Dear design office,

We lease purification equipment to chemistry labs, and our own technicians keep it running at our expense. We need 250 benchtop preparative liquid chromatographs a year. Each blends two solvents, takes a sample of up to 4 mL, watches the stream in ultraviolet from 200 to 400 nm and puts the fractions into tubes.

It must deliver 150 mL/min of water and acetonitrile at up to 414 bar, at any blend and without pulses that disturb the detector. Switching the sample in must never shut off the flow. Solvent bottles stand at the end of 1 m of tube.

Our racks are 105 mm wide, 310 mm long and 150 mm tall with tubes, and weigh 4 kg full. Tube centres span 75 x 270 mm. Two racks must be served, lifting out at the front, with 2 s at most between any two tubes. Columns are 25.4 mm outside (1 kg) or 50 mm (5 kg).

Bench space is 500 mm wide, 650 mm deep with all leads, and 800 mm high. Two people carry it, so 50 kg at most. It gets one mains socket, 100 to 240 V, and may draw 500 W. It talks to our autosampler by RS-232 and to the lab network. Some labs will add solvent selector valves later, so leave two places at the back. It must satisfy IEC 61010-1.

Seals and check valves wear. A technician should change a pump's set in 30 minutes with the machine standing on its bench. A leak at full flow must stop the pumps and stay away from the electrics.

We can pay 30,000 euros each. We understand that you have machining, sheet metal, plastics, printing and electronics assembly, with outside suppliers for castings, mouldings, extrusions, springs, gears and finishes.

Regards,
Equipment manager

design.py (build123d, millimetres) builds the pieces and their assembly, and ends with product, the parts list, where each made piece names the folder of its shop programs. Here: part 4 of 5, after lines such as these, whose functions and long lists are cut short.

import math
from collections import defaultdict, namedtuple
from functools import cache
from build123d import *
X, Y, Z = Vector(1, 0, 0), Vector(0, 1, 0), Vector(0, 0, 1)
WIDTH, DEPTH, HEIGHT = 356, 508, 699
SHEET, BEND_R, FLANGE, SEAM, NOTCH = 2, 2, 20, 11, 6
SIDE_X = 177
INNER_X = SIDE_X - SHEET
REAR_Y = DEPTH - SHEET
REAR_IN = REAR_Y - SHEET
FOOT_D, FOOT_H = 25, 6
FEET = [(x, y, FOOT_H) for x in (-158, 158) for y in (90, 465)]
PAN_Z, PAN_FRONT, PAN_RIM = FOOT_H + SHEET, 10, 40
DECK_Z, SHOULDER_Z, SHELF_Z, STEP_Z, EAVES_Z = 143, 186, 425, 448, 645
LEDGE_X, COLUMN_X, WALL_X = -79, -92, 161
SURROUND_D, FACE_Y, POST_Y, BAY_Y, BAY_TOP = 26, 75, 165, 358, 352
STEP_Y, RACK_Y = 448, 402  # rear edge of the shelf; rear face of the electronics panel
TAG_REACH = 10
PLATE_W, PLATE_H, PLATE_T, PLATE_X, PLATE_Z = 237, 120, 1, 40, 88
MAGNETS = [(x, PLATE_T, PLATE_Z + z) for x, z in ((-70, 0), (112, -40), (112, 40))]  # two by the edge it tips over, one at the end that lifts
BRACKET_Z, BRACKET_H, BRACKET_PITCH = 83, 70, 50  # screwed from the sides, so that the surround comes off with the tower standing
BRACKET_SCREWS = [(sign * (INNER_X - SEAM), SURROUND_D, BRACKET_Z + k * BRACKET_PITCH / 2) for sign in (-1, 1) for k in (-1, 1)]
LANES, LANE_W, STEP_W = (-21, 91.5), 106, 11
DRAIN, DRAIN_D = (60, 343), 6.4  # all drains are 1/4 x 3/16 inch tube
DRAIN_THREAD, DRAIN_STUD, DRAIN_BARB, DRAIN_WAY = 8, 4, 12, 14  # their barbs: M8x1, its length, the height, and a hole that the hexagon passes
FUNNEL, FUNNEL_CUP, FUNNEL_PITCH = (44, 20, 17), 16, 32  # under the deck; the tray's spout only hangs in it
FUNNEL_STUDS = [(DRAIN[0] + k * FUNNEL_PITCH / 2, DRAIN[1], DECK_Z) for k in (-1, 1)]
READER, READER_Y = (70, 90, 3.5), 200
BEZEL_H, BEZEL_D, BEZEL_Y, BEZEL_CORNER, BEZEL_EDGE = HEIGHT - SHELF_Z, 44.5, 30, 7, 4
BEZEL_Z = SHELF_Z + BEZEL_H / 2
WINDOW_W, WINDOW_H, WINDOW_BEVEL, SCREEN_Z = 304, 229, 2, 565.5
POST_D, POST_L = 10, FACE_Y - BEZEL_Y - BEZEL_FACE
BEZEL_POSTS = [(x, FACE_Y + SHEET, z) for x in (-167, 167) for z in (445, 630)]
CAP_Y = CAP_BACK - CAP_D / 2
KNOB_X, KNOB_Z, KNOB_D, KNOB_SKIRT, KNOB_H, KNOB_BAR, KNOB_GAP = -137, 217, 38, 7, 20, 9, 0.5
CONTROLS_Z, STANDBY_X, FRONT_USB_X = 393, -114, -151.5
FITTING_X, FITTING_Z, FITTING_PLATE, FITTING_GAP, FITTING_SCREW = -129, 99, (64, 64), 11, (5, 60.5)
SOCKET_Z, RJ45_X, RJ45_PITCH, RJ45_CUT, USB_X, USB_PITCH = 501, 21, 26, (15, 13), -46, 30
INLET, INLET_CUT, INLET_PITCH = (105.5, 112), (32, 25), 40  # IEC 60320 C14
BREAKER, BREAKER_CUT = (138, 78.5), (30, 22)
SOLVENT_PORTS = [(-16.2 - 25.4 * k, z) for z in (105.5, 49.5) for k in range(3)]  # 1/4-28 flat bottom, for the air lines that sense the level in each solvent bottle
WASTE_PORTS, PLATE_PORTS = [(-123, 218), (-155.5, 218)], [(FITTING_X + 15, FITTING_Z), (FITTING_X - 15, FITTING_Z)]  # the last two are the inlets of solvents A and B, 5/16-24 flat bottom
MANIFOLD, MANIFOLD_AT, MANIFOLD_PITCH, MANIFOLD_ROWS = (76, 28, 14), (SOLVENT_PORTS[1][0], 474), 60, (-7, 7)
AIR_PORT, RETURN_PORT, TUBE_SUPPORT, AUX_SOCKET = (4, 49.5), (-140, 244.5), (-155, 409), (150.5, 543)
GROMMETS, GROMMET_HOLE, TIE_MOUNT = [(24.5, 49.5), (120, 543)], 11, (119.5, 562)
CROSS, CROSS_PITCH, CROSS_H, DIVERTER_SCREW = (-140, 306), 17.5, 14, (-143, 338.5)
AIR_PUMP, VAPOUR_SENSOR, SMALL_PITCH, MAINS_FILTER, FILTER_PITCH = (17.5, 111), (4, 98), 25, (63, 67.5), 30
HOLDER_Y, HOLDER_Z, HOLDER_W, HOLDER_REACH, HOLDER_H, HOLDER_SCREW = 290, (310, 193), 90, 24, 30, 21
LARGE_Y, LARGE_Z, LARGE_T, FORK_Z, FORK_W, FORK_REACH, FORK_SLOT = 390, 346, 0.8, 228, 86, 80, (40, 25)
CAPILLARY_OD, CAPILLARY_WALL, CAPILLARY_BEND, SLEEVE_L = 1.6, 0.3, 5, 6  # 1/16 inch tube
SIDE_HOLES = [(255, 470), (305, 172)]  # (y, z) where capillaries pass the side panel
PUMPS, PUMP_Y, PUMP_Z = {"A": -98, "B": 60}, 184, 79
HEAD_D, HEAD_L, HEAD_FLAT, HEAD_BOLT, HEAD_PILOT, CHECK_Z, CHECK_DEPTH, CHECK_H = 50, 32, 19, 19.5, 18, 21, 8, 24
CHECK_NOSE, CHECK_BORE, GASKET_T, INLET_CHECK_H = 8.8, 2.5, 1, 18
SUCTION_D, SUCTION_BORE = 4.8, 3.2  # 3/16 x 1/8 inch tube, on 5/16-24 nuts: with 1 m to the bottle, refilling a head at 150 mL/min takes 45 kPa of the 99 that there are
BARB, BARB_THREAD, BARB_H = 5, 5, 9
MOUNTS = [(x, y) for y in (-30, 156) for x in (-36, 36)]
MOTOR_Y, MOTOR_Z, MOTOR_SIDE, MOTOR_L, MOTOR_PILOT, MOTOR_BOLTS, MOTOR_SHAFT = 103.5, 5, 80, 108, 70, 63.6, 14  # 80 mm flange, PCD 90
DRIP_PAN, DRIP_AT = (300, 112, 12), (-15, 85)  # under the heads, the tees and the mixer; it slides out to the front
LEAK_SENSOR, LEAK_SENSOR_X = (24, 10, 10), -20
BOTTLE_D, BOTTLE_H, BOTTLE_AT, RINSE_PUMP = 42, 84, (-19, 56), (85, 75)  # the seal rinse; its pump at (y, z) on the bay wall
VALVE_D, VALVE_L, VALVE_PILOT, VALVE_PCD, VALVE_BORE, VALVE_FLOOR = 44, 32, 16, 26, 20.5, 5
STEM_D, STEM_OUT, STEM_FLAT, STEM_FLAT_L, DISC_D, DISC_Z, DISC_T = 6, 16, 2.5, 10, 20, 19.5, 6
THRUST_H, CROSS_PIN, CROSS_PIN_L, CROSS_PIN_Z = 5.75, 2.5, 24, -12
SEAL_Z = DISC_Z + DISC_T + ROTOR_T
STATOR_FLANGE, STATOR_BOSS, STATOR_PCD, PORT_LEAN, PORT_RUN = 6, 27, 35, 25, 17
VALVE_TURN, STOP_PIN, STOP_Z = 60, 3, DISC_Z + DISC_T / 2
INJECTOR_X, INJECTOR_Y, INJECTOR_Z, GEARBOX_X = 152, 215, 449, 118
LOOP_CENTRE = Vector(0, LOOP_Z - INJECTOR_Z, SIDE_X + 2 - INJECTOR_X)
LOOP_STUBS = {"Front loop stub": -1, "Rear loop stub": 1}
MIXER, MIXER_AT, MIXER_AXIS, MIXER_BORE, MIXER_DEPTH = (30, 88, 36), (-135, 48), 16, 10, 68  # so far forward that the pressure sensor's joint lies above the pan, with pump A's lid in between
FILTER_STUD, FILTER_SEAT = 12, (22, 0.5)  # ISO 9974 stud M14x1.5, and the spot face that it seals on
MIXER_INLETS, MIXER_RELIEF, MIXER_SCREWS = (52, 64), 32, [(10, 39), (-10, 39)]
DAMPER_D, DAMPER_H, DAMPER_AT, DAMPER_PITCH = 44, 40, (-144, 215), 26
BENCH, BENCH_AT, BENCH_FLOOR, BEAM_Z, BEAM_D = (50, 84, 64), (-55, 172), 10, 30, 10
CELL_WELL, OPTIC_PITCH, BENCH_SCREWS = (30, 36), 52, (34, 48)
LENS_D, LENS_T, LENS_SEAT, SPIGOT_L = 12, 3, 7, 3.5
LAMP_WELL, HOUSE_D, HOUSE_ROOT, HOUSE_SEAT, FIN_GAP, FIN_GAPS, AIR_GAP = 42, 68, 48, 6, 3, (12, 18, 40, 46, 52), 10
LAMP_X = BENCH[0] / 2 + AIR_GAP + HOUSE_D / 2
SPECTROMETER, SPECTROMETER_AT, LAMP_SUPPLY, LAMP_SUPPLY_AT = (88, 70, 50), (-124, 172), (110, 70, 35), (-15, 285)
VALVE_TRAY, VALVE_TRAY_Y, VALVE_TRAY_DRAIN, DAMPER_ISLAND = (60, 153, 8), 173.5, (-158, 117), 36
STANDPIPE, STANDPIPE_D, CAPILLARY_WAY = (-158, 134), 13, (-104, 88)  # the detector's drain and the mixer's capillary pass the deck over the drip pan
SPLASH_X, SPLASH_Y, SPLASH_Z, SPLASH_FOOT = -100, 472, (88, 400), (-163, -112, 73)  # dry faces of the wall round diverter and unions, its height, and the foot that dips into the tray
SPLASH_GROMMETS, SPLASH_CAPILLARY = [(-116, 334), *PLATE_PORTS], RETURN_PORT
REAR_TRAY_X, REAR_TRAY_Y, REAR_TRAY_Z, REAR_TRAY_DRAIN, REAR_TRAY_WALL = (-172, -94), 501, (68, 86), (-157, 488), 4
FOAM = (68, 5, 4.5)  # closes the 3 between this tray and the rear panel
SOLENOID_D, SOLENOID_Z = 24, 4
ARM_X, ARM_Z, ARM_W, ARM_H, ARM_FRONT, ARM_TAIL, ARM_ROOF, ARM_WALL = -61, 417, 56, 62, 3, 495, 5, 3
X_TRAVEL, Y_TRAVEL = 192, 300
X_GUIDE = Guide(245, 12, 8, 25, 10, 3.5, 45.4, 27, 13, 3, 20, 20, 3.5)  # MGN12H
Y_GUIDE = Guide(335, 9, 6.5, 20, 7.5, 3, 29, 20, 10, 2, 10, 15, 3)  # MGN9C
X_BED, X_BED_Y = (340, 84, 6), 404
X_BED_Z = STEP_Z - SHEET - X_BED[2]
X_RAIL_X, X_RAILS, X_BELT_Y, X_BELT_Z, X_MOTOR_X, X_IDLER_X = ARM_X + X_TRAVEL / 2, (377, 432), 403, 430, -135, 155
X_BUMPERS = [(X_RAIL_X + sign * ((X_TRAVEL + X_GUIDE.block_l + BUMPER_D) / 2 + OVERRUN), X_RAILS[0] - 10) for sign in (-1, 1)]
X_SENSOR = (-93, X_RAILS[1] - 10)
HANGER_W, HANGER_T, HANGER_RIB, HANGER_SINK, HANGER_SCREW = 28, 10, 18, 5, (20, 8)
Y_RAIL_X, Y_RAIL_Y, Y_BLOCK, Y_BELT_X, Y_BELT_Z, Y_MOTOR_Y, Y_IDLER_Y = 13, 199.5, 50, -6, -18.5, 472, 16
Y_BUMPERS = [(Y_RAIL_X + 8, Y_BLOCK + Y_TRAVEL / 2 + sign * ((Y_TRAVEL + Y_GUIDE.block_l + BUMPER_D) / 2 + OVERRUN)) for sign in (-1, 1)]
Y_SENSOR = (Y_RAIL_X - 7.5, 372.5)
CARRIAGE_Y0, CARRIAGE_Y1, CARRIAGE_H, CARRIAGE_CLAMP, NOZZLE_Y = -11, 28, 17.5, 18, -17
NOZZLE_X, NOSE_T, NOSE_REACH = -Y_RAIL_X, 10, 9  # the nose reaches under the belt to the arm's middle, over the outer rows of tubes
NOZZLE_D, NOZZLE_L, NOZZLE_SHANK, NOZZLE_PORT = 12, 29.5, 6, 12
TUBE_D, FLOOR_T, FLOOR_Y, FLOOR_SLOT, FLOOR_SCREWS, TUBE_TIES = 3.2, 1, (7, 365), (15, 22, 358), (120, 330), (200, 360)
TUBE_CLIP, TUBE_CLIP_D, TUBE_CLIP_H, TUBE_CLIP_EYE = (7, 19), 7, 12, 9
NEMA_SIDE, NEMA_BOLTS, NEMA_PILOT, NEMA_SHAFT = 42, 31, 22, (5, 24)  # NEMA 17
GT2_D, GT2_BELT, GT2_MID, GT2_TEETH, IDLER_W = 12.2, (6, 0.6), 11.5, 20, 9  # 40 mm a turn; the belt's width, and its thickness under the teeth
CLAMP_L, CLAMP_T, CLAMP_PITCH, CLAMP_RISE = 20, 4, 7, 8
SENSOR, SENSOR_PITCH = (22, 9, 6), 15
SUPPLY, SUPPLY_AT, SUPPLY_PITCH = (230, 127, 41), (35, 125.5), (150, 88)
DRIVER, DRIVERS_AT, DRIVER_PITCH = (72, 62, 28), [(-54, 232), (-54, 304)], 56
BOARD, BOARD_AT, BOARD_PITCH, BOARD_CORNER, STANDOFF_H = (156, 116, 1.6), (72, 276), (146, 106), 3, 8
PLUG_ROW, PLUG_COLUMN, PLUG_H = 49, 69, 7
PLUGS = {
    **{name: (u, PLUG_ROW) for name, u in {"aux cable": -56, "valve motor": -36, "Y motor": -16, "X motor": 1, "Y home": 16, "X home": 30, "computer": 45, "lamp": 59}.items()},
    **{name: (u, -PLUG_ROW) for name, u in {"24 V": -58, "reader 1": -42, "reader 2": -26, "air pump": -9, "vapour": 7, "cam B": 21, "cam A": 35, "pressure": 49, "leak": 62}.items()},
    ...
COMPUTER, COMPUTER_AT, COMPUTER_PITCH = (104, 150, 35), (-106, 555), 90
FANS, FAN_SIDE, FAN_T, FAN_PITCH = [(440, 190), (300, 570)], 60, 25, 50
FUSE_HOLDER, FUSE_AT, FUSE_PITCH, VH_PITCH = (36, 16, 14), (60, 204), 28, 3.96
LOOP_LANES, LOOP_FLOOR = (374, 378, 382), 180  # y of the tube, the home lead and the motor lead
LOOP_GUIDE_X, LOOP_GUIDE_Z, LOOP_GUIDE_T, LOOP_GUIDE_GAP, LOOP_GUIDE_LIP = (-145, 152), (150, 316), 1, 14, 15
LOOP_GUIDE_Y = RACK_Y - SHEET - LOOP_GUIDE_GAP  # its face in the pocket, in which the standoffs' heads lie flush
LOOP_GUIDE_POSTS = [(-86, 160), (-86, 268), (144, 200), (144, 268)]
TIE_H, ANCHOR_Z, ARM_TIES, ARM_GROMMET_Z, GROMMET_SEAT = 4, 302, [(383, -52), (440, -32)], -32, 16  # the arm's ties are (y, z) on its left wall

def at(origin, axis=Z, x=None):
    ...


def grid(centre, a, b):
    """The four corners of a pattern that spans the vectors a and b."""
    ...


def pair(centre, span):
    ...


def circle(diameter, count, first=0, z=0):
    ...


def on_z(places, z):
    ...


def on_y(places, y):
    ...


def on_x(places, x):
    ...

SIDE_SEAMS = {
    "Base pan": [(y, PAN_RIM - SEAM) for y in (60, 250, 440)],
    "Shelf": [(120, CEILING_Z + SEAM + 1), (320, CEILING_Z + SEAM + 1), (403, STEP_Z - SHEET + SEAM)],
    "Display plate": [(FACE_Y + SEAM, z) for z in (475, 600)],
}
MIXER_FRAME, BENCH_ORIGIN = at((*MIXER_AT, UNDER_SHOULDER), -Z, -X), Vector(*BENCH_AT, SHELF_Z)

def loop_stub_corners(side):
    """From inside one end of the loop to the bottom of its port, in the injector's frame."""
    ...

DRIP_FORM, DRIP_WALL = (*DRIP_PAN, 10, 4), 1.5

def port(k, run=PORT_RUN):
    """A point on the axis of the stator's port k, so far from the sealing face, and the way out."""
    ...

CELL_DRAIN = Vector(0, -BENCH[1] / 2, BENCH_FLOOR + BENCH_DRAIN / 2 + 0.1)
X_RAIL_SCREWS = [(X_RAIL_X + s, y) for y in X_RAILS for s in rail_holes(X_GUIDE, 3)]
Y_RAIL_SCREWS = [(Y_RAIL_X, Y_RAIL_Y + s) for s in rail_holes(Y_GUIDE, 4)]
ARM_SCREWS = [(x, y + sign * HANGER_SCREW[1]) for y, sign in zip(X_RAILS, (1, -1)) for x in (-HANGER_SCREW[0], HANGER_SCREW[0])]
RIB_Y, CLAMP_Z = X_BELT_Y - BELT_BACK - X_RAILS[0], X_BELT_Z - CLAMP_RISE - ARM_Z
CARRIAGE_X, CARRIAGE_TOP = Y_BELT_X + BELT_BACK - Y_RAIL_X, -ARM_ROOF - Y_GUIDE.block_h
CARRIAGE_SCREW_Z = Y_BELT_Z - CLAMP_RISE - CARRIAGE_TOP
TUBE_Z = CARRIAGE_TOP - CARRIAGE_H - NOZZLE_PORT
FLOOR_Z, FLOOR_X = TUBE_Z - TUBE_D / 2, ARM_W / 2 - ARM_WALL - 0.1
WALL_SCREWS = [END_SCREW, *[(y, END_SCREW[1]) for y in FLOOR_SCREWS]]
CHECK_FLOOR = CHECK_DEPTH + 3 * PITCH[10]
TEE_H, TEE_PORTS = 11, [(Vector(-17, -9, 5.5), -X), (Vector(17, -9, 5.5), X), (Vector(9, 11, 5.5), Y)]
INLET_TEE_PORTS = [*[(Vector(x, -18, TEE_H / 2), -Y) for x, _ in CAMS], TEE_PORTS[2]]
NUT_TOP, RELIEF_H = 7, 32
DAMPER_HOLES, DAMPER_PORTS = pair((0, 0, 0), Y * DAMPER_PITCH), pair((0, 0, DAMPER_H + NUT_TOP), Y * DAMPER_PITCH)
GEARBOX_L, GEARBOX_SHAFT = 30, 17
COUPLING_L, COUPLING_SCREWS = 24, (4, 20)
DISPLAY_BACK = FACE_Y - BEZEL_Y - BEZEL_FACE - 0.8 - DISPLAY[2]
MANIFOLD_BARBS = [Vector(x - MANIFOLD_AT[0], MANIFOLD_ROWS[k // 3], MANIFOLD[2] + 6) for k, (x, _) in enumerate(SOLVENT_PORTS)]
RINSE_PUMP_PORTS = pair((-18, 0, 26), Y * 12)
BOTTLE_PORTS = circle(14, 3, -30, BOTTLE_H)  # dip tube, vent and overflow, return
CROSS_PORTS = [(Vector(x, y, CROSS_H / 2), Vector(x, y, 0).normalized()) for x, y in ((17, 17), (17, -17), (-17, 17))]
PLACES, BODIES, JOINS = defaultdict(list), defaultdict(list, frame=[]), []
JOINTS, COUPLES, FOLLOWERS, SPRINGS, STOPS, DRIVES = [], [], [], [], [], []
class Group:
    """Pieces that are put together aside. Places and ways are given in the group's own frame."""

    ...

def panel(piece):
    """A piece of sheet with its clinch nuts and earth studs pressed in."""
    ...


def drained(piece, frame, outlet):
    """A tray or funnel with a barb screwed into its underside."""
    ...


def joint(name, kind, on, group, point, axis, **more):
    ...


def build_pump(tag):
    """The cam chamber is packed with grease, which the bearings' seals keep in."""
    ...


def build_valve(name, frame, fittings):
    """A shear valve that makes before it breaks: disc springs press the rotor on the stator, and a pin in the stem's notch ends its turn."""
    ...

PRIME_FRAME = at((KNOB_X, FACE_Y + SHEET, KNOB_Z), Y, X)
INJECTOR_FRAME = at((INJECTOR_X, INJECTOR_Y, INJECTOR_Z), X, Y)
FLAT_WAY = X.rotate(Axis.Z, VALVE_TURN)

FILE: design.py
def build_deck():
    column = panel("Control column")
    prime = build_valve("prime", PRIME_FRAME, {k: "Compression nut" if k < 3 else "Port plug" for k in range(6)})
    column.take(prime, Y, 30)
    column.screw("Pan screw M3x6", [prime.point(p) for p in circle(VALVE_PCD, 4, 45, -SHEET)], -Y)
    turned_frame = PRIME_FRAME * Rot(0, 0, VALVE_TURN)
    column.put("Knob", turned_frame * Pos(0, 0, -SHEET - KNOB_GAP) * Rot(180, 0, 0), -Y, 20, "prime")
    column.put("Cross pin", turned_frame * at((-CROSS_PIN_L / 2, 0, CROSS_PIN_Z), X), prime.way(FLAT_WAY), 35, "prime", ("Valve stem-1", "press"))
    for piece, x in (("Standby switch", STANDBY_X), ("Front USB socket", FRONT_USB_X)):
        column.put(piece, at((x, FACE_Y, CONTROLS_Z), -Y, X), -Y, 25, join=("Control column-1", "snap"))

    mixer = Group("mixer", MIXER_FRAME)
    mixer.put("Mixer")
    mixer.put("Mixing element", at((0, FILTER_STUD + 1, MIXER_AXIS), Y), -Y, 75)
    mixer.put("Outlet filter", at((0, FILTER_SEAT[1], MIXER_AXIS), -Y), -Y, 14)
    mixer.put("Compression nut", [Pos(0, y, MIXER[2]) for y in MIXER_INLETS], Z, 15)
    mixer.put("Relief valve", Pos(0, MIXER_RELIEF, MIXER[2]), Z, 15)
    mixer.put("Valve gasket", at((0, MIXER[1] - CHECK_FLOOR, MIXER_AXIS), Y), Y, 15)
    mixer.put("Pressure sensor", at((0, MIXER[1], MIXER_AXIS), Y, Z), Y, 15)

    deck = panel("Deck")
    deck.put("Funnel stud", [at(p, -Z) for p in FUNNEL_STUDS], Z, 30, join=("Deck-1", "press"))
    under = DECK_Z - SHEET - FUNNEL[2]
    deck.take(drained("Funnel", Pos(*DRAIN, under), (0, 0, 0)), -Z, 30)
    deck.put("Lock nut M4", [at((x, y, under), -Z) for x, y, _ in FUNNEL_STUDS], -Z, 15)
    deck.put("Leak sensor", at((DRAIN[0], DRAIN[1] - (FUNNEL[1] + LEAK_SENSOR[1]) / 2, under + DRAIN_STUD), Z, -X), -Y, 15, join=("Funnel-1", "glue"))  # it looks through the cup's wall
    deck.take(drained("Valve tray", Pos(0, 0, SHOULDER_Z), (*VALVE_TRAY_DRAIN, 0)), Z, 20)
    deck.put("Pulse damper", Pos(*DAMPER_AT, SHOULDER_Z + VALVE_TRAY[2]), Z)
    deck.fasten("Deck", "Pulse damper")
    deck.take(mixer, -Z)
    deck.fasten("Deck", "Mixer")
    deck.take(column, path=[Z * 70, X * 200])
    deck.fasten("Deck", "Control column")
    deck.put("Rack reader", [Pos(x, READER_Y, DECK_Z) for x in LANES], Z, 10, join=("Deck-1", "glue"))
    return deck


def build_belt_drive(group, name, motor_piece, face, seat, motor_xy, idler_xy, belt_z, spacer, screws, socket):
    """Stepper, pulley and idler of one collector axis; the motor stands on z = face and the rest hangs under z = seat."""
    rotor, idler, home = f"{name} motor", f"{name} idler", group.body
    drive = Group(f"{name} drive", group.frame, home)
    down = lambda xy, z: at((*xy, z), -Z, socket)
    motor = drive.put_unit(motor_piece, f"{motor_piece} rotor", down(motor_xy, face), None, rotor)
    pulley = drive.put("Belt pulley", down(motor_xy, belt_z + GT2_MID), -Z, 25, rotor)
    drive.screw("Set screw M3x5", [Vector(*motor_xy, belt_z + GT2_MID - 3.5) + socket * (NEMA_SHAFT[0] / 2 - 0.5 + 5)], socket, rotor, 10)
    group.take(drive, Z, 40)
    group.screw(screws[0], grid((*motor_xy, seat), X * NEMA_BOLTS, Y * NEMA_BOLTS), -Z)
    group.put(spacer, down(idler_xy, seat), -Z, 10)
    hub, wheel = group.put_unit("Idler hub", "Idler wheel", down(idler_xy, belt_z + IDLER_W / 2), -Z, idler, 10)
    group.screw(screws[1], [(*idler_xy, belt_z - IDLER_W / 2)], -Z)
    belt = group.put(f"{name.upper()} belt", at((*motor_xy, belt_z), Z, Vector(*idler_xy) - Vector(*motor_xy)), in_place="wound")
    joint(rotor, "hinge", home, group, (*motor_xy, belt_z), Z)
    joint(idler, "hinge", home, group, (*idler_xy, belt_z), Z)
    COUPLES.append({"follows": idler, "drive": rotor, "between": [wheel, pulley], "belt": belt})
    return motor, pulley, belt


def build_guide(group, axis, guide, rail, runner, body, screws):
    name = group.put(f"{axis} rail", rail, -Z, 15)
    group.screw("Socket screw M3x8", [Vector(x, y, rail.position.Z - guide.head_z) for x, y in screws], -Z)
    along = (rail.position - runner.position).normalized()
    group.put(f"{axis} block", runner, -along, 40, body)


def build_arm():
    arm = Group("arm", Pos(ARM_X, 0, ARM_Z), "arm")
    arm.put("Arm")
    roof = -ARM_ROOF
    build_guide(arm, "Y", Y_GUIDE, at((Y_RAIL_X, Y_RAIL_Y, roof), -Z, Y), at((Y_RAIL_X, Y_BLOCK, roof), -Z, Y), "nozzle", Y_RAIL_SCREWS)
    arm.screw("Bumper", on_z(Y_BUMPERS, roof), -Z)
    arm.put("Optical sensor", at((*Y_SENSOR, roof), -Z, -X), -Z)
    arm.screw("Socket screw M3x10", pair((*Y_SENSOR, roof - SENSOR[2]), X * SENSOR_PITCH), -Z)
    motor, pulley, belt = build_belt_drive(arm, "y", "Y motor", 0, roof, (Y_BELT_X, Y_MOTOR_Y), (Y_BELT_X, Y_IDLER_Y), Y_BELT_Z, "Y spacer", ("Socket screw M3x8", "Socket screw M4x22"), Y)

    carriage = Group("carriage", arm.frame * Pos(Y_RAIL_X, Y_BLOCK, CARRIAGE_TOP), "nozzle")
    carriage.put("Nozzle carriage")
    nozzle = Group("nozzle", carriage.frame * Pos(NOZZLE_X, NOZZLE_Y, -CARRIAGE_H), "nozzle")
    nozzle.put("Nozzle")
    nozzle.put("Hose barb", at((0, NOZZLE_D / 2, -NOZZLE_PORT), Y), Y, 10)
    carriage.take(nozzle, -Z, 15)
    carriage.screw("Set screw M3x6", [(NOZZLE_X - (NOZZLE_SHANK - 0.1) / 2 - 6, NOZZLE_Y, NOSE_T / 2 - CARRIAGE_H)], -X, travel=10)
    carriage.screw("Tube clip", on_z([TUBE_CLIP], -CARRIAGE_H), -Z, travel=10)
    arm.take(carriage, -Z, 60)
    arm.screw("Socket screw M3x20", grid((Y_RAIL_X, Y_BLOCK, CARRIAGE_TOP - CARRIAGE_H), X * Y_GUIDE.holes_w, Y * Y_GUIDE.holes_l), -Z, "nozzle")
    seat = Vector(Y_RAIL_X + CARRIAGE_X, Y_BLOCK + CARRIAGE_CLAMP, CARRIAGE_TOP + CARRIAGE_SCREW_Z)
    clamp = arm.put("Belt clamp", at(seat, -X, -Y), body="nozzle", path=[X * -2, Z * -50])
    arm.screw("Socket screw M3x10", pair(seat - X * CLAMP_T, Y * CLAMP_PITCH), -X, "nozzle", 40)
    arm.put("Small grommet", at((ARM_W / 2 - ARM_WALL + SHEET, Y_MOTOR_Y, ARM_GROMMET_Z), X), X, 10)
    floor = Group("arm floor", arm.frame, "arm")
    sheet = floor.put("Arm floor")
    for way in (-X, X):
        floor.put("Clinch nut M3", [at(p, -way) for p in on_x(WALL_SCREWS[1:], way.X * (FLOOR_X - FLOOR_T))], -way, 5, join=(sheet, "press"))
    arm.take(floor, -Z, 30)
    arm.put("Arm cap", way=-Y, travel=20)
    for way in (-X, X):
        arm.screw("Flat screw M3x8", on_x(WALL_SCREWS, way.X * (ARM_W / 2 - 0.1)), way)

    joint("nozzle", "slide", "arm", arm, (Y_RAIL_X, Y_BLOCK, CARRIAGE_TOP), Y, range=[0, Y_TRAVEL])  # the controller's; the bumpers stand beyond it
    COUPLES.append({"follows": "y motor", "drive": "nozzle", "ratio": 360 / (2 * GT2_TEETH), "between": [pulley, clamp], "belt": belt})
    DRIVES.append({"joint": "nozzle", "by": motor, "rated": 28, "peak": 40, "speed": 200})
    return arm


def build_collector():
    stage = Group("collector")
    joint("arm", "slide", "frame", stage, (ARM_X, X_BELT_Y, ARM_Z + HANGER_T), X, range=[0, X_TRAVEL])  # the controller's; the bumpers stand beyond it
    stage.put("X bed", Pos(0, 0, X_BED_Z))
    for y in X_RAILS:
        build_guide(stage, "X", X_GUIDE, at((X_RAIL_X, y, X_BED_Z), -Z, X), at((ARM_X, y, X_BED_Z), -Z, X), "arm", [s for s in X_RAIL_SCREWS if s[1] == y])
    stage.screw("Bumper", on_z(X_BUMPERS, X_BED_Z), -Z)
    stage.put("Optical sensor", at((*X_SENSOR, X_BED_Z), -Z, -Y), -Z)
    stage.screw("Socket screw M3x10", pair((*X_SENSOR, X_BED_Z - SENSOR[2]), Y * SENSOR_PITCH), -Z)
    motor, pulley, belt = build_belt_drive(stage, "x", "X motor", X_BED_Z + X_BED[2], X_BED_Z, (X_MOTOR_X, X_BELT_Y), (X_IDLER_X, X_BELT_Y), X_BELT_Z, "X spacer", ("Socket screw M3x10", "Socket screw M4x20"), X)
    for y, turn in zip(X_RAILS, (0, 180)):
        stage.put("Arm hanger", Pos(ARM_X, y, ARM_Z) * Rot(0, 0, turn), -Z, 25, "arm")
        stage.screw("Socket screw M3x8", grid((ARM_X, y, ARM_Z + HANGER_SINK), X * X_GUIDE.holes_l, Y * X_GUIDE.holes_w), -Z, "arm")
        if not turn:
            seat = Vector(ARM_X, y + RIB_Y, ARM_Z + CLAMP_Z)
            clamp = stage.put("Belt clamp", at(seat, Y, -X), body="arm", path=[Y * 2, Z * -25])
            stage.screw("Socket screw M3x10", pair(seat + Y * CLAMP_T, X * CLAMP_PITCH), Y, "arm", 10)
    stage.take(build_arm(), -Z, 80)
    stage.screw("Socket screw M4x12", [Vector(ARM_X + x, y, ARM_Z - ARM_ROOF) for x, y in ARM_SCREWS], -Z, "arm")
    for spot in on_x(ARM_TIES, ARM_WALL - ARM_W / 2):
        stage.put("Tie mount", at(Vector(spot) + Vector(ARM_X, 0, ARM_Z), X, Y), body="arm", join=("Arm-1", "glue"), path=[X * 3, Z * -45])
    COUPLES.append({"follows": "x motor", "drive": "arm", "ratio": 360 / (2 * GT2_TEETH), "between": [pulley, clamp], "belt": belt})
    DRIVES.append({"joint": "arm", "by": motor, "rated": 40, "peak": 60, "speed": 200})
    return stage


def build_shelf():
    shelf = panel("Shelf")
    detector = Group("detector", Pos(BENCH_ORIGIN))
    bench = detector.put("Detector bench")
    seat = BENCH[0] / 2 - LENS_SEAT
    for way in (-X, X):
        detector.put("Lens", at(way * seat + Z * BEAM_Z, way), way, 10, join=(bench, "glue"))
    detector.screw("Drain barb", [CELL_DRAIN], -Y, travel=10)
    detector.put("Flow cell", Pos(0, 0, BENCH[2]), Z)
    detector.screw("Socket screw M3x8", pair((0, 0, BENCH[2] + 3), Y * OPTIC_PITCH), Z)
    lamp = Group("lamp", Pos(BENCH_ORIGIN + X * LAMP_X))
    lamp.put("Lamp house")
    lamp.put("Deuterium lamp", Pos(0, 0, BENCH[2]), Z)
    lamp.screw("Socket screw M3x8", pair((0, 0, BENCH[2] + 3), Y * OPTIC_PITCH), Z)
    lamp.put("Beam tube", at((HOUSE_SEAT - HOUSE_D / 2, 0, BEAM_Z), -X), -X, 10)
    shelf.put("Spectrometer", Pos(*SPECTROMETER_AT, SHELF_Z), Z)
    shelf.take(detector, path=[X * 8, Z * 60])
    shelf.take(lamp, path=[X * 8, Z * 60])
    shelf.put("Lamp supply", Pos(*LAMP_SUPPLY_AT, SHELF_Z), Z)
    shelf.fasten("Shelf", "Detector bench", "Lamp house", "Spectrometer", "Lamp supply")

    injector = Group("injector", INJECTOR_FRAME)
    stand = lambda x: INJECTOR_FRAME.inverse() * Pos(x, INJECTOR_Y, SHELF_Z)
    injector.put("Valve stand", stand(INJECTOR_X))
    injector.take(build_valve("injector", INJECTOR_FRAME, {k: "Compression nut" for k in range(6) if k != 3}), Z, 25)
    injector.screw("Pan screw M3x6", circle(VALVE_PCD, 4, 45, -SHEET), -Z)
    turn, gearbox = Rot(0, 0, VALVE_TURN), GEARBOX_X - INJECTOR_X
    injector.put("Coupling", turn * Pos(0, 0, -4 - COUPLING_L), -Z, 20, "injector")
    drive = Group("injector drive", INJECTOR_FRAME)
    drive.put("Valve stand", stand(GEARBOX_X + SHEET))
    motor = drive.put_unit("Valve motor", "Valve motor shaft", Pos(0, 0, gearbox), -Z, "injector", 25, VALVE_TURN)
    drive.screw("Pan screw M3x6", circle(VALVE_PCD, 4, 45, gearbox + SHEET), Z)
    injector.take(drive, -Z, 30)
    injector.screw("Set screw M4x5", [FLAT_WAY * (STEM_FLAT + 5) + Z * (z - 4 - COUPLING_L) for z in COUPLING_SCREWS], FLAT_WAY, "injector", 10)
    DRIVES.append({"joint": "injector", "by": motor, "rated": 2, "peak": 3, "speed": 180})
    shelf.take(injector, Z)
    shelf.fasten("Valve stand", "Shelf")

    shelf.take(build_collector(), -Z, 100)
    shelf.fasten("Shelf", "X bed")
    return shelf


def build_electronics():
    rack = panel("Electronics panel")
    behind = lambda place, y=RACK_Y: at(*on_y([place], y), Y, -X)
    posts = grid(*on_y([BOARD_AT], RACK_Y - SHEET), X * BOARD_PITCH[0], Z * BOARD_PITCH[1])
    rack.put("Standoff", [at(p, Y) for p in posts], -Y, 12, join=("Electronics panel-1", "press"))
    rack.put("Power supply", behind(SUPPLY_AT), Y)
    rack.put("Pump driver", [behind(p) for p in DRIVERS_AT], Y)
    rack.put("Fuse holder", behind(FUSE_AT), Y)
    rack.fasten("Electronics panel", "Power supply", "Pump driver", "Fuse holder")
    guide = Group("loop guide")
    sheet = guide.put("Loop guide")
    guide.put("Guide standoff", [at(p, Y) for p in on_y(LOOP_GUIDE_POSTS, LOOP_GUIDE_Y)], -Y, 20, join=(sheet, "press"))
    guide.put("Tie mount", at((LOOP_GUIDE_X[0] + LOOP_GUIDE_T, LOOP_LANES[1] + 0.5, ANCHOR_Z), X, Y), X, 10, join=(sheet, "glue"))
    rack.take(guide, -Y, 20)
    rack.fasten("Electronics panel", "Guide standoff")
    rack.put("Controller board", behind(BOARD_AT, RACK_Y - SHEET + STANDOFF_H), Y)
    rack.screw("Pan screw M3x6", [p + Y * (STANDOFF_H + BOARD[2]) for p in posts], Y)
    return rack


def build_screen():
    screen = panel("Display plate")
    screen.put("Computer", at(*on_y([COMPUTER_AT], FACE_Y + SHEET), Y, -X), Y)
    screen.fasten("Display plate", "Computer")
    screen.put("Touch display", at((0, FACE_Y, SCREEN_Z), -Y, X), -Y)
    screen.fasten("Display plate", "Touch display")
    bezel = Group("bezel")
    shell = bezel.put("Bezel", at((0, BEZEL_Y + BEZEL_D, BEZEL_Z), -Y, X))
    bezel.put("Bezel post", [at((x, FACE_Y - POST_L, z), Y) for x, _, z in BEZEL_POSTS], Y, 50, join=(shell, "glue"))
    screen.take(bezel, -Y)
    screen.fasten("Display plate", "Bezel post")
    return screen


def outside(place, y=REAR_Y):
    return at(*on_y([place], y), Y, -X)


def inside(place, y=REAR_IN):
    return at(*on_y([place], y), -Y, X)


def build_splash_wall():
    wall = panel("Cover strip")
    for piece, places in (("Tube grommet", SPLASH_GROMMETS[1:]), ("Small grommet", [SPLASH_GROMMETS[0], SPLASH_CAPILLARY])):
        wall.put(piece, [inside(p, SPLASH_Y) for p in places], -Y, 10)
    wall.take(drained("Rear tray", Location(), (*REAR_TRAY_DRAIN, REAR_TRAY_Z[0])), -Z, 20)
    wall.fasten("Rear tray", "Cover strip")
    return wall

def build_rear():
    rear = panel("Rear panel")
    rear.take(panel("Upper cover"), -Y, 10)
    rear.fasten("Rear panel", "Upper cover")
    for piece, places, nut in (("Solvent port", SOLVENT_PORTS + WASTE_PORTS, "Thin nut M10"), ("Plate fitting", PLATE_PORTS, "Thin nut M10"), ("Aux socket", [AUX_SOCKET], "Thin nut M10"),
                               ("Air port", [AIR_PORT], "Thin nut M6"), ("Return port", [RETURN_PORT], "Thin nut M6")):
        rear.put(piece, [outside(p) for p in places], Y, 20)
        rear.put(nut, [inside(p) * Rot(0, 0, 30) for p in places], -Y, 15)
    rear.put("Tube support", outside(TUBE_SUPPORT) * Rot(0, 0, -62), Y, 20)
    rear.put("Thin nut M6", inside(TUBE_SUPPORT), -Y, 15)
    for piece, place in zip(("Grommet", "Cord grip"), GROMMETS):
        rear.put(piece, outside(place), Y, 10)
    rear.put("Tie mount", outside(TIE_MOUNT), Y, 10, join=("Rear panel-1", "glue"))
    names = rear.put_unit("Breaker", "Breaker rocker", outside(BREAKER), Y, None, 40)
    JOINS.append([names[0], "Rear panel-1", "snap"])
    for piece, place in (("Mains inlet", INLET), ("Mains filter", MAINS_FILTER), ("Air pump", AIR_PUMP), ("Vapour sensor", VAPOUR_SENSOR), ("Diverter valve", CROSS)):
        rear.put(piece, inside(place), -Y, 20)
        rear.fasten("Rear panel", piece)
    rear.put("Foam strip", inside((REAR_TRAY_X[0] + 1 + FOAM[0] / 2, REAR_TRAY_Z[1] - FOAM[1] / 2)), -Y, 10, join=("Rear panel-1", "glue"))
    rear.take(build_splash_wall(), -Y)
    rear.fasten("Rear panel", "Cover strip")
    cross = rear.put("Waste cross", outside(CROSS), Y, 10)
    rear.screw("Pan screw M3x22", pair(*on_y([CROSS], REAR_Y + CROSS_H), Z * CROSS_PITCH), Y)
    mouth, way = CROSS_PORTS[2]
    rear.put("Cross plug", outside(CROSS) * at(mouth - way * 8, way), Vector(-way.X, 0, way.Y), 12)

    sockets = Group("interface plate")
    sockets.put("Interface plate")
    for piece, x in (("Network socket", RJ45_X), ("Rear USB socket", USB_X)):
        sockets.put(piece, inside((x, SOCKET_Z), REAR_Y), -Y, 10)
        sockets.fasten("Interface plate", piece)
    rear.take(sockets, Y, 30)
    rear.put("Fitting plate", [Pos(FITTING_X, REAR_Y + SHEET / 2, FITTING_Z) * Rot(turn, 0, 0) for turn in (0, 180)], Y, 10)
    for piece in ("Interface plate", "Fitting plate"):
        rear.fasten(piece, "Rear panel")
    return rear


def fit_loop(tower):
    """Sleeves and stubs are silver-brazed into the loop on the bench."""
    loop, nuts = Group("loop", INJECTOR_FRAME), PLACES["Compression nut"]
    coil = loop.put("Sample loop", Pos(LOOP_CENTRE))
    for piece, side in LOOP_STUBS.items():
        first, *_, last = loop_stub_corners(side)
        nearest = min(range(len(nuts)), key=lambda k: (nuts[k].position - loop.point(last)).length)
        sleeve = loop.put("Loop sleeve", at(first, -Y), -Y, 10, join=(coil, "solder"))
        JOINS.append([loop.put(piece, way=-Y, travel=10, join=(sleeve, "solder")), f"Compression nut-{nearest + 1}", "crimp"])
    tower.take(loop, loop.way(port(2)[1]), 30)


def build_surround():
    front = Group("surround")
    surround = front.put("Base surround")
    front.put("Magnet", [at(p, Y) for p in MAGNETS], -Y, 10, join=(surround, "glue"))
    for side, sign in (("left", -1), ("right", 1)):
        bracket = Group(f"{side} bracket", at((sign * INNER_X, SURROUND_D, BRACKET_Z), X * sign, Z * -sign))
        name = bracket.put("Surround bracket")
        bracket.put("Clinch nut M4", [at(p, -Z) for p in pair((0, SEAM, -SHEET), X * BRACKET_PITCH)], -Z, 5, join=(name, "press"))
        front.take(bracket, Y, 10)
    front.screw("Tapping screw", [Vector(p) + Y * SHEET for p in BRACKET_SCREWS], Y, travel=12)
    return front


AUX_PLUG = at((166, 541, 507), (39, 0, -34))
TUBE_END = at((109, 515, 455), (54, 0, -38))


def build_tower():
    tower = panel("Base pan")
    tower.put("Foot", [Pos(p) for p in FEET], -Z, 10, join=("Base pan-1", "glue"))
    tower.put("Leak sensor", Pos(LEAK_SENSOR_X, DRIP_AT[1] + (DRIP_PAN[1] + LEAK_SENSOR[1]) / 2 + 0.3, PAN_Z), Z, 15, join=("Base pan-1", "glue"))
    tower.put("Level manifold", Pos(*MANIFOLD_AT, PAN_Z), Z, 15)
    tower.fasten("Base pan", "Level manifold")
    tower.take(panel("Bay wall"), Z, 60)
    tower.fasten("Base pan", "Bay wall")
    for tag, x in PUMPS.items():
        tower.take(build_pump(tag), path=[Z * 40, Y * -380])
        tower.screw("Pan screw M5x8", [(x + dx, PUMP_Y + dy, FOOT_H) for dx, dy in MOUNTS], -Z)
    tower.put("Rinse pump", at((WALL_X, *RINSE_PUMP), -X, Y), path=[X * -2, Y * -110])
    tower.fasten("Bay wall", "Rinse pump")
    tower.take(panel("Bulkhead"), Z, 150)
    tower.fasten("Base pan", "Bulkhead")
    tower.take(build_deck(), path=[Z * 25, Y * -400])
    tower.fasten("Bulkhead", "Deck")
    tower.fasten("Bay wall", "Bulkhead", "Deck")
    tower.take(build_electronics(), Z, 430)
    tower.fasten("Base pan", "Electronics panel")
    tower.fasten("Bay wall", "Electronics panel")
    tower.take(build_shelf(), Z, 100)
    tower.fasten("Shelf", "Control column", "Bay wall")
    tower.take(build_screen(), Z, 100)
    tower.fasten("Display plate", "Shelf")

    tower.take(panel("Right panel"), X, 60)
    tower.fasten("Right panel", *SIDE_SEAMS)
    left = panel("Left panel")
    left.put("Fan", [at(p, X, Y) for p in on_x(FANS, -INNER_X)], X, 10)
    left.fasten("Left panel", "Fan")
    tower.take(left, -X, 60)
    tower.fasten("Left panel", *SIDE_SEAMS, "Deck", "Bulkhead")
    tower.take(panel("Roof"), Z, 80)
    for side in ("Left panel", "Right panel"):
        tower.fasten(side, "Roof")
    tower.take(build_rear(), Y, 70)
    tower.fasten("Rear panel", "Right panel")
    tower.fasten("Left panel", "Rear panel")
    tower.take(panel("Service cover"), Y, 20)
    tower.fasten("Service cover", "Right panel", "Cover strip")
    tower.put("Top cap", Pos(0, CAP_Y, EAVES_Z), Z)
    tower.fasten("Top cap", "Upper cover")

    tower.put("Drip pan", Pos(*DRIP_AT, PAN_Z + DRIP_PAN[2]) * Rot(180, 0, 0), -Y, 150, join=("Base pan-1", "rests"))
    tower.take(build_surround(), -Y)
    for side in ("Left panel", "Right panel"):
        tower.fasten(side, "Surround bracket")
    tower.put("Rinse bottle", Pos(*BOTTLE_AT, PAN_Z + DRIP_WALL), path=[Z * 26, Y * -90], join=("Drip pan-1", "rests"))
    hatch = tower.put("Front plate", at((PLATE_X, PLATE_T, PLATE_Z), -Y, X), -Y, 10)
    JOINS.extend([hatch, f"Magnet-{k + 1}", "magnet"] for k in range(len(MAGNETS)))
    tower.take(drained("Rack tray", Pos(0, 0, DECK_Z), (*DRAIN, 0)), path=[Z * 25, Y * -380])
    JOINS.append(["Rack tray-1", "Deck-1", "rests"])
    tower.put("Column holder", [Pos(SIDE_X, HOLDER_Y, z) for z in HOLDER_Z], X, 10)
    tower.fasten("Column holder", "Right panel")
    tower.put("Column clip", [Pos(SIDE_X + SHEET, HOLDER_Y, z + HOLDER_SCREW) for z in HOLDER_Z], X, 10)
    tower.fasten("Column clip", "Right panel")
    for piece, z in (("Column fork", FORK_Z), ("Large column clip", LARGE_Z)):
        tower.put(piece, Pos(SIDE_X, LARGE_Y, z), X, 10)
        tower.fasten(piece, "Right panel")
    mouth, way = port(3)
    tower.put("Injection port", INJECTOR_FRAME * at(mouth + Z * SEAL_Z, way), Vector(way.Z, way.X, way.Y), 15)
    fit_loop(tower)
    tower.put("Aux plug", AUX_PLUG, Y, 30)
    tower.put("Tube end", TUBE_END, Y, 30)
    return tower


ORDER = build_tower().steps

# ---------------------------------------------------------------- cables and tubes

End = namedtuple("End", "point way")
BEND = 3  # radius, in diameters
CABLES = []


def end(frame, point, way):
    """Where a lead leaves a piece, given in that piece's frame."""
    origin = (frame * Location(Vector(point))).position
    return End(origin, ((frame * Location(Vector(point) + way)).position - origin).normalized())


def on(copy, point, way):
    piece, k = copy.rsplit("-", 1)
    return end(PLACES[piece][int(k) - 1], point, way)


def free(point, way):
    return End(Vector(point), way)


def stretch(d, start, legs, finish, body="frame"):
    """Points along straight legs with round corners. A leg "x40" runs to x = 40, and "x" until it is level with the far end."""
    last = finish.point + finish.way * BEND * d
    corners = [start.point, start.point + start.way * BEND * d]
    for leg in legs.split():
        place = list(corners[-1])
        for word in leg.split(","):
            k = "xyz".index(word[0])
            place[k] = float(word[1:] or tuple(last)[k])
        corners.append(Vector(place))
    corners = [p for p, q in zip([*corners, last], [*corners[1:], last, finish.point]) if (p - q).length > 0.01] + [finish.point]
    corners = [corners[0], *[b for a, b, c in zip(corners, corners[1:], corners[2:]) if (b - a).normalized().cross((c - b).normalized()).length > 0.01], corners[-1]]
    points = [(corners[0], start.way)]
    for a, b, c in zip(corners, corners[1:], corners[2:]):
        before, after = (b - a).normalized(), (c - b).normalized()
        run = min(BEND * d * math.tan(math.radians(before.get_angle(after) / 2)), (b - points[-1][0]).length, (c - b).length / (1 if c is corners[-1] else 2))
        points += [(b - before * run, before), (b + after * run, after)]
    points.append((corners[-1], -finish.way))
    return [[body, p, way] for (p, way), (q, _) in zip(points, [*points[1:], (start.point + Z * HEIGHT, Z)]) if (p - q).length > 0.2]


def lay(kind, start, legs, finish, *more):
    """One cable or tube; more are the points of what follows it outside the case or on a moving link."""
    d, colour = kind
    CABLES.append({"d": d, "finish": colour, "through": stretch(d, start, legs, finish) + [p for points in more for p in points]})


def plug(name):
    return on("Controller board-1", (*PLUGS[name], BOARD[2] + PLUG_H), Z)


def valve_port(frame, k):
    mouth, way = port(k, PORT_RUN + NUT_TOP)
    return end(frame, mouth + Z * SEAL_Z, way)


LIVE, NEUTRAL, EARTH = (2.6, "brown plastic"), (2.6, "blue plastic"), (2.6, "green plastic")
PLUS, MINUS, POWER, PHASES = (3, "red plastic"), (3, "black plastic"), (4, "black rubber"), (5, "black rubber")
FUSED_PLUS, FUSED_MINUS = (2.4, "red plastic"), (2.4, "black plastic")
SIGNAL, SENSE, DATA, AUX = (3.2, "grey plastic"), (2.4, "grey plastic"), (4, "black plastic"), (5, "#6c6a70 plastic")
CAPILLARY, OUTFLOW = (CAPILLARY_OD, "stainless steel"), (CAPILLARY_OD, "white plastic")
INFLOW = (SUCTION_D, "clear")
RINSE = AIR = SPILL = (TUBE_D, "clear")
WASTE, NOZZLE_TUBE, DRAIN_TUBE = (TUBE_D, "black plastic"), (TUBE_D, "white plastic"), (DRAIN_D, "clear")

inlet = lambda x, y: on("Mains inlet-1", (x, y, 20), Z)
breaker = lambda x, y: on("Breaker-1", (x, y, -32), -Z)
mains_filter = lambda x, side: on("Mains filter-1", (x, 21 * side, 12), Y * side)
mains = lambda k: on("Power supply-1", (-73 - 12 * k, -52, SUPPLY[2] + 5), -Y)
low_volts = lambda k: on("Power supply-1", (75 - 12 * k, 57, SUPPLY[2] + 5), Y)
driver = lambda n, k: on(f"Pump driver-{n}", (28 - 14 * k, -22, DRIVER[2] + 6), Z)
computer = lambda k: on("Computer-1", (-COMPUTER[0] / 2, 20 * k - 60, 18), -X)
sensor = lambda n: on(f"Optical sensor-{n}", (0, 0, SENSOR[2]), Z)
behind = lambda copy: on(copy, (0, 0, -9), -Z)
outlet_tee = lambda n, k: on(f"Outlet tee-{n}", *TEE_PORTS[k])
inlet_tee = lambda n, k: on(f"Inlet tee-{n}", *INLET_TEE_PORTS[k])
inlet_valve = lambda n: on(f"Inlet valve-{n}", (0, 0, INLET_CHECK_H), Z)
outlet_valve = lambda n: on(f"Outlet valve-{n}", (0, 0, CHECK_H), Z)
stub = lambda n: on(f"Hose barb-{n}", (0, 0, BARB_H), Z)
cell = lambda y: on("Flow cell-1", (0, y, 13), Z)
diverter = lambda point, way: on("Diverter valve-1", point, way)
side_hole = lambda k, dy=0: free((INNER_X, SIDE_HOLES[k][0] + dy, SIDE_HOLES[k][1]), -X)
tab = lambda n, k: on(f"Earth tag-{n}", X.rotate(Axis.Z, 90 * k) * TAG_REACH + Z, Z)
mixer_port = lambda y: on("Mixer-1", (0, y, MIXER[2] + NUT_TOP), Z)
over_pan = lambda x, y, way=Z: free((x, y, PAN_Z + DRIP_PAN[2] + DRAIN_D / 2 + 0.5), way)
drain_barb = lambda n: on(f"Drain barb-{n}", (0, 0, DRAIN_BARB), Z)
bottle = lambda k, depth=0: on("Rinse bottle-1", BOTTLE_PORTS[k] - Z * depth, Z)

# Mains: inlet, breaker, filter, supply; the earth goes to its own stud first
lay(LIVE, inlet(7, -4), "y z", breaker(8, 6))
lay(NEUTRAL, inlet(-7, -4), "y x", breaker(-8, 6))
lay(LIVE, breaker(8, -6), "x z", mains_filter(-8, 1))
lay(NEUTRAL, breaker(-8, -6), "y462 x z", mains_filter(8, 1))
lay(LIVE, mains_filter(-8, -1), "y z", mains(0))
lay(NEUTRAL, mains_filter(8, -1), "x z", mains(1))
lay(EARTH, inlet(0, 6), "y x156 z", tab(1, 0))
lay(EARTH, tab(1, 2), "z27 x150 z x", mains(2))
lay(EARTH, tab(1, 1), "z33 y498 x y", on("Mains filter-1", (0, 0, 24), Z))
# From a second stud to the right, left and rear panels, and on to the service cover
lay(EARTH, tab(2, 0), "y x", tab(3, 2))
lay(EARTH, tab(2, 2), "y450 x z", tab(4, 2))
lay(EARTH, tab(2, 1), "z24 x y", tab(5, 2))
lay(EARTH, tab(5, 0), "x165 z", tab(6, 0))

# 24 V; the controller has a fuse beside the supply, and the computer and the lamp supply hang on fuses of their own on the controller
lay(PLUS, low_volts(0), "x z", driver(1, 0))
lay(MINUS, low_volts(1), "z y468 x", driver(1, 1))
lay(PLUS, low_volts(2), "z195 y426 x-45 y z216 x", driver(2, 0))
lay(MINUS, low_volts(3), "z201 x-24 z219 x z", driver(2, 1))
fuse = lambda side: on("Fuse holder-1", (side * (FUSE_HOLDER[0] / 2 - 4), 0, FUSE_HOLDER[2]), Z)
feed = lambda side: on("Controller board-1", Vector(*PLUGS["24 V"], BOARD[2] + PLUG_H) + X * side * VH_PITCH / 2, Z)
lay(PLUS, low_volts(4), "x z", fuse(1))
lay(FUSED_PLUS, fuse(-1), "y438 x z", feed(-1))
lay(FUSED_MINUS, low_volts(9), "z195 x z", feed(1))
lay(POWER, plug("computer power"), "y438 x156 y465 z336 x-99 y447 z408 y120 x-129 z x-153 y", on("Computer-1", (20, -COMPUTER[1] / 2, 18), -Y))
lay(POWER, plug("lamp power"), "y438 x162 y465 z342 x-117 z417 y x-129 z", on("Lamp supply-1", (-LAMP_SUPPLY[0] / 2, -10, 20), -X))

# Pumps: phases, Hall sensors with encoder, control, cam sensor
lay(PHASES, driver(1, 2), "y453 z x", on("Pump motor-1", (MOTOR_SIDE / 2 - 0.5, 14, -70), X))
lay(PHASES, driver(2, 2), "y459 x0 z207 y393 z146 y372,z122 z x", on("Pump motor-2", (MOTOR_SIDE / 2 - 0.5, 14, -70), X))
lay(SIGNAL, driver(1, 3), "y453 x-63 z111 x-108 y345 x y", on("Pump motor-1", (MOTOR_SIDE / 2 - 4, 0, -97), X))
lay(SIGNAL, driver(2, 3), "y453 x z204 y393 z", on("Pump motor-2", (MOTOR_SIDE / 2 - 4, 0, -97), X))
lay(SIGNAL, plug("driver A"), "y z", driver(1, 4))
lay(SIGNAL, plug("driver B"), "y z318 x", driver(2, 4))
lay(SENSE, plug("cam A"), "z207 y393 z141 y368 x z108 y345 z132 y", sensor(1))
lay(SENSE, plug("cam B"), "y426 x33 z201 y393 z111 y351 z135 y x", sensor(2))

# Collector and injector; the ties are left out
beside = lambda n, kind: on(f"Tie mount-{n}", (0, 0, TIE_H + kind[0] / 2), Z).point
anchor = lambda kind, lane: free((beside(1, kind).X, LOOP_LANES[lane], ANCHOR_Z), Z)
tail = lambda kind, lane: free((beside(2, kind).X, LOOP_LANES[lane], ARM_Z - ARM_H), Z)


def hanging(fixed, moving):
    """The bight between an end that is tied to the guide and one on the arm: 330 long, where 250 lie between them at the arm's far end."""
    (left, y, _), right = fixed.point, moving.point.X
    radius = (right - left) / 2
    return [["frame", Vector(left, y, LOOP_FLOOR + radius), -Z], ["frame", Vector(left + radius, y, LOOP_FLOOR), X], ["arm", Vector(right, y, LOOP_FLOOR + radius), Z]]


def lay_to_arm(kind, lane, start, legs, arm_legs, finish):
    fixed, moving = anchor(kind, lane), tail(kind, lane)
    lay(kind, start, legs, fixed, hanging(fixed, moving), stretch(kind[0], moving, arm_legs, finish, "arm"))


lay_to_arm(SIGNAL, 2, plug("Y motor"), "y450 x y", f"z{ARM_Z + ARM_GROMMET_Z} y x-22 z", on("Y motor-1", (0, NEMA_SIDE / 2 + 4, -29), Y))
lay_to_arm(SENSE, 1, plug("Y home"), "y446 x-110 x,z330 y", "z380 y,z395 z", on("Optical sensor-4", (SENSOR[0] / 2, 0, SENSOR[2] / 2), X))
lay(SIGNAL, plug("X motor"), "z347 y456 x-108 z y", on("X motor-1", (0, NEMA_SIDE / 2 + 4, -35), Y))
lay(SENSE, plug("X home"), "y441 x z", sensor(3))
lay(POWER, plug("valve motor"), "y453 z300 x171 y498 z456 y453 z480 y x", on("Valve motor-1", (NEMA_SIDE / 2, 0, -GEARBOX_L - 28), X))

# Sensors, coils, fans and switches
lay(SENSE, plug("pressure"), "z210 y393 z144 y374 x-108 z111 x y345 z", on("Pressure sensor-1", (0, 0, 54), Z))
lay(SENSE, plug("leak"), "z198 y390 z24 y345 x0 z15 y160 x", on("Leak sensor-1", (0, LEAK_SENSOR[1] / 2, 7), Y))
lay(SENSE, plug("funnel"), "z204 y390 z105 y351 z y x", on("Leak sensor-2", (0, LEAK_SENSOR[1] / 2, 7), Y))
lay(SENSE, plug("level"), "y459 z198 x-90 z y", on("Level manifold-1", (-MANIFOLD[0] / 2, 0, 7), -X))
lay(SIGNAL, plug("rinse pump"), "z204 y393 z104 y375 x100,y360 y345 z128 y x z", on("Rinse pump-1", (18, 0, 9), X))
lay(SENSE, plug("vapour"), "y432 x27 y x", on("Vapour sensor-1", (0, 17, 6), Y))
lay(SIGNAL, plug("air pump"), "y x", on("Air pump-1", (14, 18, 12), Y))
lay(SIGNAL, plug("diverter"), "y x-33 z", diverter((0, SOLENOID_Z, 50), Z))
lay(SIGNAL, plug("fan 1"), "y x", on("Fan-1", (0, FAN_SIDE / 2, 18), Y))
lay(SIGNAL, plug("fan 2"), "z342 x-111 z411 y321 x-138 z x", on("Fan-2", (0, -FAN_SIDE / 2, 18), -Y))
lay(SENSE, plug("reader 1"), "z210 y393 z111 y370 x y348 z", on("Rack reader-2", (0, 30, 0), -Z))
lay(SENSE, plug("reader 2"), "z210 y396 z120 x18 z105 y351 z y", on("Rack reader-1", (0, 30, 0), -Z))
lay(SIGNAL, plug("standby"), "x y405 z", on("Standby switch-1", (0, 0, -14), -Z))
lay(SENSE, plug("lamp"), "y429 z345 x-105 z411 y x-135 z429 x", on("Lamp supply-1", (-LAMP_SUPPLY[0] / 2, 15, 20), -X))
lay(POWER, on("Lamp supply-1", (23, -LAMP_SUPPLY[1] / 2, 20), -Y), "y210 z", on("Deuterium lamp-1", (0, 0, 14), Z))
lay(SIGNAL, plug("aux socket"), "y498 x165 z500 x,y470,z520 z", on("Aux socket-1", (0, 0, -14), -Z))

# Computer
lay(SIGNAL, plug("computer"), "y435 x-99 z402 y116 x-129 z x", on("Computer-1", (-20, -COMPUTER[1] / 2, 18), -Y))
lay(DATA, computer(0), "z432 x y120 z", on("Front USB socket-1", (0, 0, -20), -Z))
lay(DATA, computer(1), "y120 x z", on("Spectrometer-1", (0, 0, SPECTROMETER[2]), Z))
lay(DATA, computer(2), "x-21 z y", on("Rear USB socket-1", (0, 0, 22), Z))
lay(DATA, computer(3), "x-15 z y", on("Network socket-1", (0, 0, 22), Z))
lay(DATA, computer(5), "x z", on("Touch display-1", (88, 0, DISPLAY_BACK), -Z))
lay(DATA, computer(6), "x z", on("Touch display-1", (112, 0, DISPLAY_BACK), -Z))

# The autosampler's cable hangs in two turns behind the case
COIL, COIL_RADII = Vector(137, 526, 462), (57, 55, 58, 56, 52, 47, 46, 48)
coil = [["frame", COIL + Y * k + (Z * r).rotate(Axis.Y, 80 + 84 * k), X.rotate(Axis.Y, 80 + 84 * k)] for k, r in enumerate(COIL_RADII)]
aux_tail = end(AUX_PLUG, (0, 0, 0), Z)
lay(AUX, plug("aux cable"), "y444 z291 y492 x-96 z459 x z", free((GROMMETS[1][0], REAR_Y + 2, GROMMETS[1][1]), -Y), [["frame", Vector(144, 526, 531), Vector(3, 0, -2).normalized()]], coil, [["frame", *aux_tail]])

# Solvent: inlets A and B, pumps, mixer, damper, run/prime valve, injector, column line, flow cell, diverter, nozzle.
lay(INFLOW, behind("Plate fitting-1"), "y450 z y400 x-114,y385 x,y345", inlet_tee(1, 2))
lay(INFLOW, behind("Plate fitting-2"), "y440 z40 y376 x-20 x20,z x", inlet_tee(2, 2))
for n in range(4):
    lay(INFLOW, inlet_valve(n + 1), "z", inlet_tee(n // 2 + 1, n % 2))
    lay(CAPILLARY, outlet_valve(n + 1), "z132 y z", outlet_tee(n // 2 + 1, n % 2))
lay(CAPILLARY, outlet_tee(1, 2), "y141 x-147 y z132 x", mixer_port(MIXER_INLETS[0]))
lay(CAPILLARY, outlet_tee(2, 2), "z132 y126 x y", mixer_port(MIXER_INLETS[1]))
lay(OUTFLOW, on("Relief valve-1", (0, 0, RELIEF_H), Z), "x", over_pan(-153, MIXER_AT[1] + MIXER_RELIEF))
lay(CAPILLARY, on("Outlet filter-1", (0, 0, 16), Z), f"x{CAPILLARY_WAY[0]} y{CAPILLARY_WAY[1]} z254 y141 x y", on("Pulse damper-1", DAMPER_PORTS[1], Z))
lay(CAPILLARY, on("Pulse damper-1", DAMPER_PORTS[0], Z), "y x z", valve_port(PRIME_FRAME, 1))
lay(CAPILLARY, valve_port(PRIME_FRAME, 2), "y146 x-170 y340 z x-152 y440 x", behind("Return port-1"))
outward = lambda k, dy=0: free((SIDE_X, SIDE_HOLES[k][0] + dy, SIDE_HOLES[k][1]), X)
lay(CAPILLARY, valve_port(PRIME_FRAME, 0), "y141 x-99 z390 y270 x-129 z429 y243 x90 y x", side_hole(0, -1.5), stretch(CAPILLARY[0], outward(0, -1.5), "x200 x210,y242,z456", valve_port(INJECTOR_FRAME, 0)))
lay(CAPILLARY, behind("Solvent port-7"), "y489 x-109 z465 y462 x165 z480 y z", side_hole(0, 1.5), stretch(CAPILLARY[0], outward(0, 1.5), "x186 z432 x207,y222,z420", valve_port(INJECTOR_FRAME, 4)))
lay(CAPILLARY, cell(-11), "z510 x-27 y453 z456 x z", side_hole(1), stretch(CAPILLARY[0], outward(1), "y341 z482 y250 x207,y232,z474", valve_port(INJECTOR_FRAME, 1)))
lay(OUTFLOW, cell(11), "x-24 y x-112 z", diverter((0, 40, 12), Y))
# The nozzle's soft lined tube hangs in a loop from the guide to the arm, is tied along the arm's floor, and rolls in a U from there to the clip on the carriage
in_arm = lambda x, y, z=TUBE_Z: Vector(ARM_X + x, y, ARM_Z + z)
lane, clip = ARM_WALL + TUBE_D / 2 - ARM_W / 2, on("Tube clip-1", (0, 0, TUBE_CLIP_EYE), Z).point
turn_r, fixed, moving = (clip.X - ARM_X - lane) / 2, anchor(NOZZLE_TUBE, 0), free(in_arm(lane, LOOP_LANES[0], -ARM_H), Z)
lay(NOZZLE_TUBE, diverter((14, 28, 12), X), f"x{SPLASH_GROMMETS[0][0]} y440 x,y410 y", fixed, hanging(fixed, moving), stretch(TUBE_D, moving, "z", free(in_arm(lane, TUBE_TIES[0]), Y), "arm"),
    [["nozzle", in_arm(lane, Y_BLOCK), -Y], ["nozzle", in_arm(lane + turn_r, Y_BLOCK - turn_r - 9), X], ["nozzle", clip - Y * 20, Y]],
    stretch(TUBE_D, free(clip, Y), "y90 x,z", stub(9), "nozzle"))

# Waste, the seal rinse, which a small pump sends through all four heads and back to its bottle, level sensing, and the drains
lay(SPILL, diverter((0, -16, 12), -Y), "x,y,z250", behind("Solvent port-8"))
lay(WASTE, on("Solvent port-8", (0, 0, 15), Z), "x-163,y532,z232 x-172,y522,z262", on("Waste cross-1", *CROSS_PORTS[1]))
upper_port, tube_end = on("Waste cross-1", *CROSS_PORTS[0]), end(TUBE_END, (0, 0, 0), Z)
ARCH = [((-167, 366), (0, 1)), (TUBE_SUPPORT, (15, 28)), ((-92, 466), (2, 1)), ((0, 483), (1, 0))]
CABLES.append({"d": WASTE[0], "finish": WASTE[1], "through": [["frame", *upper_port], *[["frame", Vector(x, upper_port.point.Y, z), Vector(u, 0, w).normalized()] for (x, z), (u, w) in ARCH], ["frame", *tube_end]]})
for n in (1, 5):
    lay(RINSE, stub(n), "", stub(n + 2))
lay(RINSE, stub(4), "", stub(6))
lay(RINSE, bottle(0, BOTTLE_H - 5), "z103 y36 x z", on("Rinse pump-1", RINSE_PUMP_PORTS[0], -X))
lay(RINSE, on("Rinse pump-1", RINSE_PUMP_PORTS[1], -X), "z x y", stub(8))
lay(RINSE, stub(2), "y66 x-153 y33 z x y", bottle(2))
lay(RINSE, bottle(1), "x", over_pan(5.5, bottle(1).point.Y))
lay(AIR, on("Air pump-1", (-1, -18, 12), -Y), "y468 x36 y x", behind("Air port-1"))
lay(AIR, on("Air pump-1", (19, -18, 6), -Y), "z y", on("Level manifold-1", (MANIFOLD[0] / 2, 0, 7), X))
for k, barb in enumerate(MANIFOLD_BARBS, 1):
    lay(AIR, behind(f"Solvent port-{k}"), "y", on("Level manifold-1", barb, Z))
lay(DRAIN_TUBE, drain_barb(2), "", over_pan(*VALVE_TRAY_DRAIN))
lay(DRAIN_TUBE, drain_barb(3), "x-143,y110,z432 z380 x,y,z280", over_pan(*STANDPIPE))
lay(DRAIN_TUBE, drain_barb(4), "y200,z26 x,y,z", over_pan(-149, 128, Y))
drain = free((GROMMETS[0][0], REAR_Y + 2, GROMMETS[0][1]), -Y)
lay(DRAIN_TUBE, drain_barb(1), "z90 y382,z86 z52 y425,z51 x,y470,z", drain, [["frame", Vector(42, 545, 26), Vector(2, 2, -3).normalized()], ["frame", Vector(72, 585, DRAIN_D / 2), Vector(1, 1, 0).normalized()]])

# ---------------------------------------------------------------- parts list

GREY, BLACK, STAINLESS, ALUMINIUM, ZINC = "#9a9fa1 paint", "#17161b paint", "stainless steel", "aluminium", "zinc steel"
BLACK_PLASTIC, PEEK = "black plastic", "#d6bd7c plastic"
PANEL, BILLET = "aluminium 5052-H32", "aluminium 6061-T6"
MADE = {
    "Base pan": ("galvanised steel DX51D", ZINC),
    "Deck": (PANEL, BLACK),
    "Control column": (PANEL, BLACK),
    **dict.fromkeys(["Bulkhead", "Bay wall", "Shelf", "Left panel", "Right panel", "Rear panel", "Service cover", "Upper cover", "Interface plate", "Fitting plate"], (PANEL, GREY)),
    **dict.fromkeys(["Electronics panel", "Display plate", "Cover strip", "Surround bracket", "Pump lid"], (PANEL, ALUMINIUM)),
    "Valve stand": ("galvanised steel DX51D", ZINC),
    "Column holder": ("stainless steel 304", STAINLESS),
    "Column clip": ("stainless spring steel 301", STAINLESS),
    "Front plate": ("stainless steel 430", "#c4bfa8 paint"),
    "Sample loop": ("stainless steel 316", STAINLESS),
    "Bezel": ("ABS", "#b0b4b5 plastic"),
    "Bezel post": ("ABS", "#b0b4b5 plastic"),
    "Top cap": ("ABS", "#9a9fa1 plastic"),
    "Base surround": ("ABS", "#17161b plastic"),
    "Rack tray": ("HDPE", "#a3a3a4 plastic"),
    "Drip pan": ("PP", "white plastic"),
    "Knob": ("PA12", "#232227 plastic"),
    "Pump bed": ("mild steel S235", ZINC),
    **dict.fromkeys(["Pump housing", "Bearing cover", "Valve body", "X bed", "Arm hanger", "Belt clamp", "Arm cap"], (BILLET, ALUMINIUM)),
    "Detector bench": (BILLET, "black aluminium"),
    "Arm": ("aluminium 6063-T6", ALUMINIUM),
    "Camshaft": ("case-hardening steel 16MnCr5", "steel"),
    "Crosshead": ("alloy steel 42CrMo4", "steel"),
    "Bush": ("phosphor bronze", "bronze"),
    "Return spring": ("spring steel", "steel"),
    **dict.fromkeys(["Rinse body", "Pump head", "Valve stator", "Mixer"], ("stainless steel 316", STAINLESS)),
    "Valve stem": ("stainless steel 420", STAINLESS),
    "Nozzle": ("stainless steel 316", STAINLESS),
    "Nozzle carriage": ("acetal (POM)", BLACK_PLASTIC),
    "Controller board": ("FR4", "green"),
    **dict.fromkeys(LOOP_STUBS, ("stainless steel 316", STAINLESS)),
    **dict.fromkeys(["Roof", "Loop guide", "Arm floor"], (PANEL, ALUMINIUM)),
    "Piston retainer": ("stainless steel 303", STAINLESS),
    "Spring adjuster": ("phosphor bronze", "bronze"),
    "Lamp house": (BILLET, "black aluminium"),
    "Column fork": ("stainless steel 304", STAINLESS),
    "Large column clip": ("stainless spring steel 301", STAINLESS),
    "Blind cover": (BILLET, ALUMINIUM),
    "Pulley guard": (PANEL, ALUMINIUM),
    "Funnel": ("PA6", "white plastic"),  # its sensor's adhesive wouldn't hold on HDPE
    **dict.fromkeys(["Valve tray", "Rear tray"], ("HDPE", "white plastic")),
}
